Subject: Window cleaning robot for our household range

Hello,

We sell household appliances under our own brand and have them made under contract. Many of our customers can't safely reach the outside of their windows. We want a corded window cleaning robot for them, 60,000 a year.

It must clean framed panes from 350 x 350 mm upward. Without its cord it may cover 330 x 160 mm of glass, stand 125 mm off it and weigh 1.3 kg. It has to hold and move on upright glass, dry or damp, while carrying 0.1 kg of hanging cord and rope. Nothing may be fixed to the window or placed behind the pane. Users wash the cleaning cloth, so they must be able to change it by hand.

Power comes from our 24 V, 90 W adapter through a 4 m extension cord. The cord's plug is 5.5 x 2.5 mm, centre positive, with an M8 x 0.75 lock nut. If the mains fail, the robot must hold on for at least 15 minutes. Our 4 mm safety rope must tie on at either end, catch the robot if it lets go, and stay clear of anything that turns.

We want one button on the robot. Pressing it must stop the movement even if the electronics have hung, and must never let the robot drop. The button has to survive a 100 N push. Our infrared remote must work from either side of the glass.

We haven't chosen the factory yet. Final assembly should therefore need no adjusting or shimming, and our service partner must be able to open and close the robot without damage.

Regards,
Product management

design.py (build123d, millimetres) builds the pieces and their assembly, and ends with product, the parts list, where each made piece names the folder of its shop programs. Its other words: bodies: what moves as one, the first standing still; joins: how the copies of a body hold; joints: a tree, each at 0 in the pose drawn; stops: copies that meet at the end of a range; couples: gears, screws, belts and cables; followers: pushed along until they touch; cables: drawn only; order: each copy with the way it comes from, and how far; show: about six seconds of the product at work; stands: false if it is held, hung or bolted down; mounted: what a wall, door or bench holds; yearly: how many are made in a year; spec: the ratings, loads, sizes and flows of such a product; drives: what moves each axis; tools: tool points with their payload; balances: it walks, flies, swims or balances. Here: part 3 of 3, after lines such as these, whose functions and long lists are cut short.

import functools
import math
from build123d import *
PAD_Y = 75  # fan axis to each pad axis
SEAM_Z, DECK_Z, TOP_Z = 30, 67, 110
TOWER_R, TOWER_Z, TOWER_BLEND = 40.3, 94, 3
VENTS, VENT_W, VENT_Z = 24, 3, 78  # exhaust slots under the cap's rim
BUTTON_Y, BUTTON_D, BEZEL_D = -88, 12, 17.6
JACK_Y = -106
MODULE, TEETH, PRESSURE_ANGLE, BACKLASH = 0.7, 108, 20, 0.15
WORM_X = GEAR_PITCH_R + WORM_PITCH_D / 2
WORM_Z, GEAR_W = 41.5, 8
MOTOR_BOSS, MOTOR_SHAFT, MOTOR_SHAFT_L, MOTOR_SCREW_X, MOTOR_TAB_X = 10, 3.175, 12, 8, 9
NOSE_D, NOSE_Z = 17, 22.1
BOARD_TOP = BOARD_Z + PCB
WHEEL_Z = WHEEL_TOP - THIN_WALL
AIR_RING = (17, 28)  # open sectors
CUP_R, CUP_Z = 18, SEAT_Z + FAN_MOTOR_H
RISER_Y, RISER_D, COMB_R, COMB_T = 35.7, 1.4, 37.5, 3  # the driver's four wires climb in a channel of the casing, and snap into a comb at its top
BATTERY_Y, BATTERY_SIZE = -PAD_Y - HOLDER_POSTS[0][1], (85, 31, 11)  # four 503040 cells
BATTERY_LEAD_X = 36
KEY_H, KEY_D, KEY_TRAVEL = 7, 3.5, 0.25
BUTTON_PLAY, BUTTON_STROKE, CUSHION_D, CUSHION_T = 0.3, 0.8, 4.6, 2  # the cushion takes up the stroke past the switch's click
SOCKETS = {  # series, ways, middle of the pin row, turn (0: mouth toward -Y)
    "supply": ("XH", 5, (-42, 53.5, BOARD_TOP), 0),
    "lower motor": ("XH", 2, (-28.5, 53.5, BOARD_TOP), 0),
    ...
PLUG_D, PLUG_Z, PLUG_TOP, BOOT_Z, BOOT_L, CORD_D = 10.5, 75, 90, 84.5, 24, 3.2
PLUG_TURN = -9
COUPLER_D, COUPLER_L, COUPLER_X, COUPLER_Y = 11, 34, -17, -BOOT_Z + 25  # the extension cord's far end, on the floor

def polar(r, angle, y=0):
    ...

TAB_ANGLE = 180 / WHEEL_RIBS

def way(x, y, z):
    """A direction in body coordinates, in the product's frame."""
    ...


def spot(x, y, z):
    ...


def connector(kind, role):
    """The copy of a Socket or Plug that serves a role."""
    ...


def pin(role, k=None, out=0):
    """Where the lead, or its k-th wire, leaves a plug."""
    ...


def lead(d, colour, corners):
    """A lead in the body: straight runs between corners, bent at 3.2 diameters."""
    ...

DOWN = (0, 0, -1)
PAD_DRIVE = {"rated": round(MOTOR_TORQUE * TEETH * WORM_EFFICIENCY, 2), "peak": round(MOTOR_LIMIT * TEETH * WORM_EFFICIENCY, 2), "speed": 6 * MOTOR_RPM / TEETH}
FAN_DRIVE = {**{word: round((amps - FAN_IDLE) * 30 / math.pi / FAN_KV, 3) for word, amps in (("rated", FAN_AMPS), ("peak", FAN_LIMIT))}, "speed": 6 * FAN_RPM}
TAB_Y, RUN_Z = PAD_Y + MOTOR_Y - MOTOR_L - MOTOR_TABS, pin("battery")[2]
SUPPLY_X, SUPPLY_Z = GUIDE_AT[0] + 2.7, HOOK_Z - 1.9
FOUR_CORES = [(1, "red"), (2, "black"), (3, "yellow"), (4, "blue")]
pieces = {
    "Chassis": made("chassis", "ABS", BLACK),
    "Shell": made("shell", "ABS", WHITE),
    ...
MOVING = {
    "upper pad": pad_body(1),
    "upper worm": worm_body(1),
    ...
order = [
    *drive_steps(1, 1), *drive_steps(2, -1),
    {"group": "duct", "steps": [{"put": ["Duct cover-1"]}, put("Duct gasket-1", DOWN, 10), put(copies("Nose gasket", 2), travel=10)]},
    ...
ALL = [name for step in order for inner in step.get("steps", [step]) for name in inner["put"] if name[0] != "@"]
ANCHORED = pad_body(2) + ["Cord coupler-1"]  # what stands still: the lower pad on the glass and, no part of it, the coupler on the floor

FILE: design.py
# Inlet: 24 V 3.75 A from the adapter, through jack, button board, supply lead (two contacts a pole) and a 5 A fuse. Pads 1.9 A, fan 1.8 A, logic 0.04 A.
# Pad rail: from the inlet only, through a switch that the button, a reset or the watchdog latches off without the controller. Upper and lower pad
# motor: a DRV8870 each on the main board, 0.95 A rated, 1.5 A peak by its shunt; an amplifier lowers that limit whenever the two together would
# draw over 1.9 A, so that they slow down and the fan keeps its supply. Red and black wire, XH plug.
# Fan rail: the inlet or, by two diodes, the battery's 14.8 V 2 A. The battery's switch holds itself on from this rail, through any reset, until the
# controller releases it; nothing hangs on the pack ahead of that switch. A 3.3 V 0.2 A buck on this rail feeds the logic.
# Charger: a CN3704, 16.8 V within 1 % and 0.55 A, with precharge, end of charge and the pack's thermistor; it is held off while the pad rail is on.
# Fan motor: three phase wires from a DRV8316 bridge on the fan driver board, whose controller measures the rail, and holds the phases to 3 A and
# its input to 43 W, or 25 W on the battery. That board's four-core lead carries rail, ground, speed and tacho; without a signal it keeps its speed.
# The pressure sensor sets the speed: 2.7 kPa and 34 N a pad at 23500 rpm with 6 L/s through dry cloths, up to 3.6 kPa and 45 N at 26000 rpm with
# 2 L/s through damp ones. The battery gives 2 kPa with dry cloths and 2.7 kPa with damp ones. The leaks are estimates.
# Battery: plus, thermistor and minus. Button: the fifth core of the supply lead; it cuts the pad rail and leaves the fan holding.
# Gyro, pressure sensor, upper infrared receiver, lamps and buzzer: on the main board. Lower receiver and lamp: four-core underside lead.
# The supply lead and the fan lead are wired end for end: pin 1 of one plug goes to the last pin of the other.
cables = [
    # the extension cord is 4 m long, and only its drop to the floor is drawn
    {"d": CORD_D, "finish": "black rubber", "through": [["body", spot(*polar(BOOT_L, PLUG_TURN - 90, JACK_Y), BOOT_Z), way(*polar(1, PLUG_TURN - 90), 0)],
                                                        ["lower pad", [COUPLER_X, -BOOT_Z, 30], [0, 0, -1]], ["lower pad", [COUPLER_X, COUPLER_Y, COUPLER_D / 2], [0, 1, 0]]]},
    lead(3.4, "grey", [pin("supply"), pin("supply", out=9), (pin("supply")[0], 16, SUPPLY_Z), (pin("supply")[0], -18, SUPPLY_Z), (SUPPLY_X, -38, SUPPLY_Z), (SUPPLY_X, BUTTON_Y, SUPPLY_Z),
                       pin("key board")]),
    *[lead(RISER_D, colour, [pin("fan", 5 - k), (pin("driver", k)[0], RISER_Y, RUN_Z), (pin("driver", k)[0], RISER_Y, pin("driver")[2]), pin("driver", k)]) for k, colour in FOUR_CORES],
    *[lead(1, colour, [pin("underside", k), pin("underside", k, 12), (42.5 + 1.1 * k, 14, RUN_Z), (42.5 + 1.1 * k, -9 - 1.2 * (5 - k), RUN_Z), (pin("under board", k)[0], -13.5, 45),
                       pin("under board", k, 12.75), pin("under board", k)]) for k, colour in FOUR_CORES],
    *[lead(1.3, colour, [pin("upper motor", k), pin("upper motor", k, 3.5), (34.8 + 1.4 * k, 15 + k, RUN_Z), (34.8 + 1.4 * k, TAB_Y - 8, RUN_Z), (x, TAB_Y - 8, WORM_Z), (x, TAB_Y, WORM_Z)])
      for k, colour, x in ((1, "red", WORM_X - MOTOR_TAB_X), (2, "black", WORM_X + MOTOR_TAB_X))],
    *[lead(1.3, colour, [pin("lower motor", k), pin("lower motor", k, 4.5), (x, 6 - TAB_Y, WORM_Z), (x, -TAB_Y, WORM_Z)])
      for k, colour, x in ((1, "red", -WORM_X - MOTOR_TAB_X), (2, "black", MOTOR_TAB_X - WORM_X))],
    *[lead(1.3, colour, [pin("battery", k), pin("battery", k, 4), (37.8 + 1.4 * k, 20, RUN_Z), (37.8 + 1.4 * k, -27, RUN_Z), (BATTERY_LEAD_X + 2 * k - 4, -38, 57.5),
                         (BATTERY_LEAD_X + 2 * k - 4, BATTERY_Y + BATTERY_SIZE[1] / 2, 57.5)]) for k, colour in ((1, "red"), (2, "white"), (3, "black"))],
    *[lead(1.25, colour, [pin("phases", k), pin("phases", k, 4.3), (*pin("phases", k, 4.3)[:2], CUP_Z + 3.5), (9.3, pin("phases", k)[1], CUP_Z + 3.5), (9.3, pin("phases", k)[1], CUP_Z - 4.2)])
      for k, colour in ((1, "yellow"), (2, "green"), (3, "blue"))],
]

product = {
    "name": "Two-pad window cleaning robot",
    "yearly": 60000,
    "pieces": pieces,
    "bodies": {"lower pad": ANCHORED, "body": [name for name in ALL if name not in sum(MOVING.values(), ANCHORED)], **MOVING},
    "joins": [
        ["Centre disc-1", "Fan cap-1", "glue"], ["Trim ring-1", "Fan cap-1", "glue"], ["Indicator panel-1", "Shell-1", "glue"], ["Warning label-1", "Shell-1", "glue"],
        ["Green lamp guide-1", "Shell-1", "glue"], ["Blue lamp guide-1", "Shell-1", "glue"], ["Duct gasket-1", "Duct cover-1", "glue"], ["Fan gasket-1", "Fan inlet-1", "glue"],
        ["Rating label-1", "Chassis-1", "glue"], ["Impeller-1", "Impeller shroud-1", "weld"], ["Impeller-1", "Fan motor bell-1", "press"], ["Button cushion-1", "Button-1", "press"],
        ["Sensor gasket-1", "Pressure sensor-1", "glue"], ["DC jack-1", "Button board-1", "solder"],
        ["Tactile switch-1", "Button board-1", "solder"], ["Pressure sensor-1", "Main board-1", "solder"],
        *[[connector("Socket", role), board, "solder"] for role, board in zip(SOCKETS, ["Main board-1"] * 6 + ["Button board-1", "Fan driver board-1", "Fan driver board-1", "Underside board-1"])],
        *[[connector("Plug", role), connector("Socket", role), "press"] for role in SOCKETS],  # friction locks that pull apart by hand
        *[join for k in (1, 2) for join in (
            [f"Shaft bush-{2 * k - 1}", f"Gear case-{k}", "press"], [f"Shaft bush-{2 * k}", f"Gear case-{k}", "press"], [f"Nose gasket-{k}", "Duct cover-1", "glue"],
            [f"Worm-{k}", f"Pad motor shaft-{k}", "press"], [f"Worm bearing inner ring-{k}", f"Worm-{k}", "press"], [f"Worm clip-{k}", f"Worm-{k}", "snap"],
            [f"Shaft clip-{k}", f"Pad shaft-{k}", "snap"], [f"Wheel seal-{k}", "Chassis-1", "glue"], [f"Cleaning ring-{k}", f"Wheel-{k}", "snap"], [f"Pad hem-{k}", f"Pad cloth-{k}", "sew"],
            [f"Hem elastic-{k}", f"Pad hem-{k}", "sew"], [f"Battery pad-{k}", "Gear lid-2", "glue"])],
    ],
    "joints": [
        {"name": "lower pad", "type": "hinge", "on": "lower pad", "moves": "body", "at": spot(0, -PAD_Y, NOSE_Z), "axis": way(*DOWN)},
        {"name": "upper pad", "type": "hinge", "on": "body", "moves": "upper pad", "at": spot(0, PAD_Y, NOSE_Z), "axis": way(0, 0, 1)},
        {"name": "fan", "type": "hinge", "on": "body", "moves": "impeller", "at": spot(0, 0, CUP_Z - 10), "axis": way(0, 0, -1)},
        {"name": "upper worm", "type": "hinge", "on": "body", "moves": "upper worm", "at": spot(WORM_X, PAD_Y, WORM_Z), "axis": way(0, 1, 0)},
        {"name": "lower worm", "type": "hinge", "on": "body", "moves": "lower worm", "at": spot(-WORM_X, -PAD_Y, WORM_Z), "axis": way(0, -1, 0)},
        {"name": "button", "type": "slide", "on": "body", "moves": "button", "at": spot(0, BUTTON_Y, DECK_Z), "axis": way(*DOWN), "range": [-BUTTON_PLAY, BUTTON_STROKE]},
        {"name": "switch", "type": "slide", "on": "body", "moves": "plunger", "at": spot(0, BUTTON_Y, BOARD_TOP + KEY_H), "axis": way(*DOWN), "range": [0, KEY_TRAVEL]},
    ],
    "stops": [{"joint": "button", "at": -BUTTON_PLAY, "between": ["Button-1", "Button bezel-1"]}, {"joint": "button", "at": BUTTON_STROKE, "between": ["Button-1", "Button board-1"]}],
    "followers": [{"joint": "switch", "between": ["Switch plunger-1", "Button cushion-1"], "toward": -1}],
    # the worms run in grease, which is left out
    "couples": [{"follows": f"{end} worm", "drive": f"{end} pad", "ratio": -TEETH, "between": [f"Worm-{k}", f"Worm wheel-{k}"]} for k, end in ((1, "upper"), (2, "lower"))],
    "drives": [
        {"joint": "upper pad", "by": ["Pad motor-1", "Pad motor shaft-1"], **PAD_DRIVE},
        {"joint": "lower pad", "by": ["Pad motor-2", "Pad motor shaft-2"], **PAD_DRIVE},
        {"joint": "fan", "by": ["Fan motor windings-1", "Fan motor bell-1"], **FAN_DRIVE},
    ],
    "tools": [{"on": "Pad cloth-1", "at": spot(0, PAD_Y, 0), "payload_kg": 0.1}],  # it carries only its cord and the safety rope that its user ties on
    "cables": cables,
    "order": order,
    "show": [
        {"move": {"button": BUTTON_STROKE}, "seconds": 0.3},
        {"move": {"button": 0, "fan": 1080}, "seconds": 0.6},
        {"move": {"lower pad": 35, "upper pad": 400, "fan": 3960}, "seconds": 1.1},
        {"move": {"lower pad": -35, "upper pad": -250, "fan": 8280}, "seconds": 1.6},
        {"move": {"lower pad": 35, "upper pad": 400, "fan": 12600}, "seconds": 1.6},
        {"move": {"lower pad": 0, "upper pad": 0, "fan": 15480}, "seconds": 1.1},
    ],
    "stands": False,
    "mounted": ["Pad cloth-2"],  # nothing is fastened to the window: the fan's vacuum holds both cloths on it
    "balances": True,  # it walks, and falls without power
    "spec": {"size": [145, 110, None], "grams": 1000, "volts": 24, "watts": 90,
             "loads": [{"joint": "upper pad", "newton_metres": PAD_DRIVE["peak"]}, {"joint": "button", "newtons": 100}],
             # the air passes many slots side by side, and the bore is that of the narrowest
             "flows": [{"of": "air", "in": spot(*polar(sum(AIR_RING) / 2, TAB_ANGLE, y), WHEEL_Z), "out": spot(TOWER_R - 1, 0, VENT_Z + 5), "bore": 2} for y in (PAD_Y, -PAD_Y)]},
}
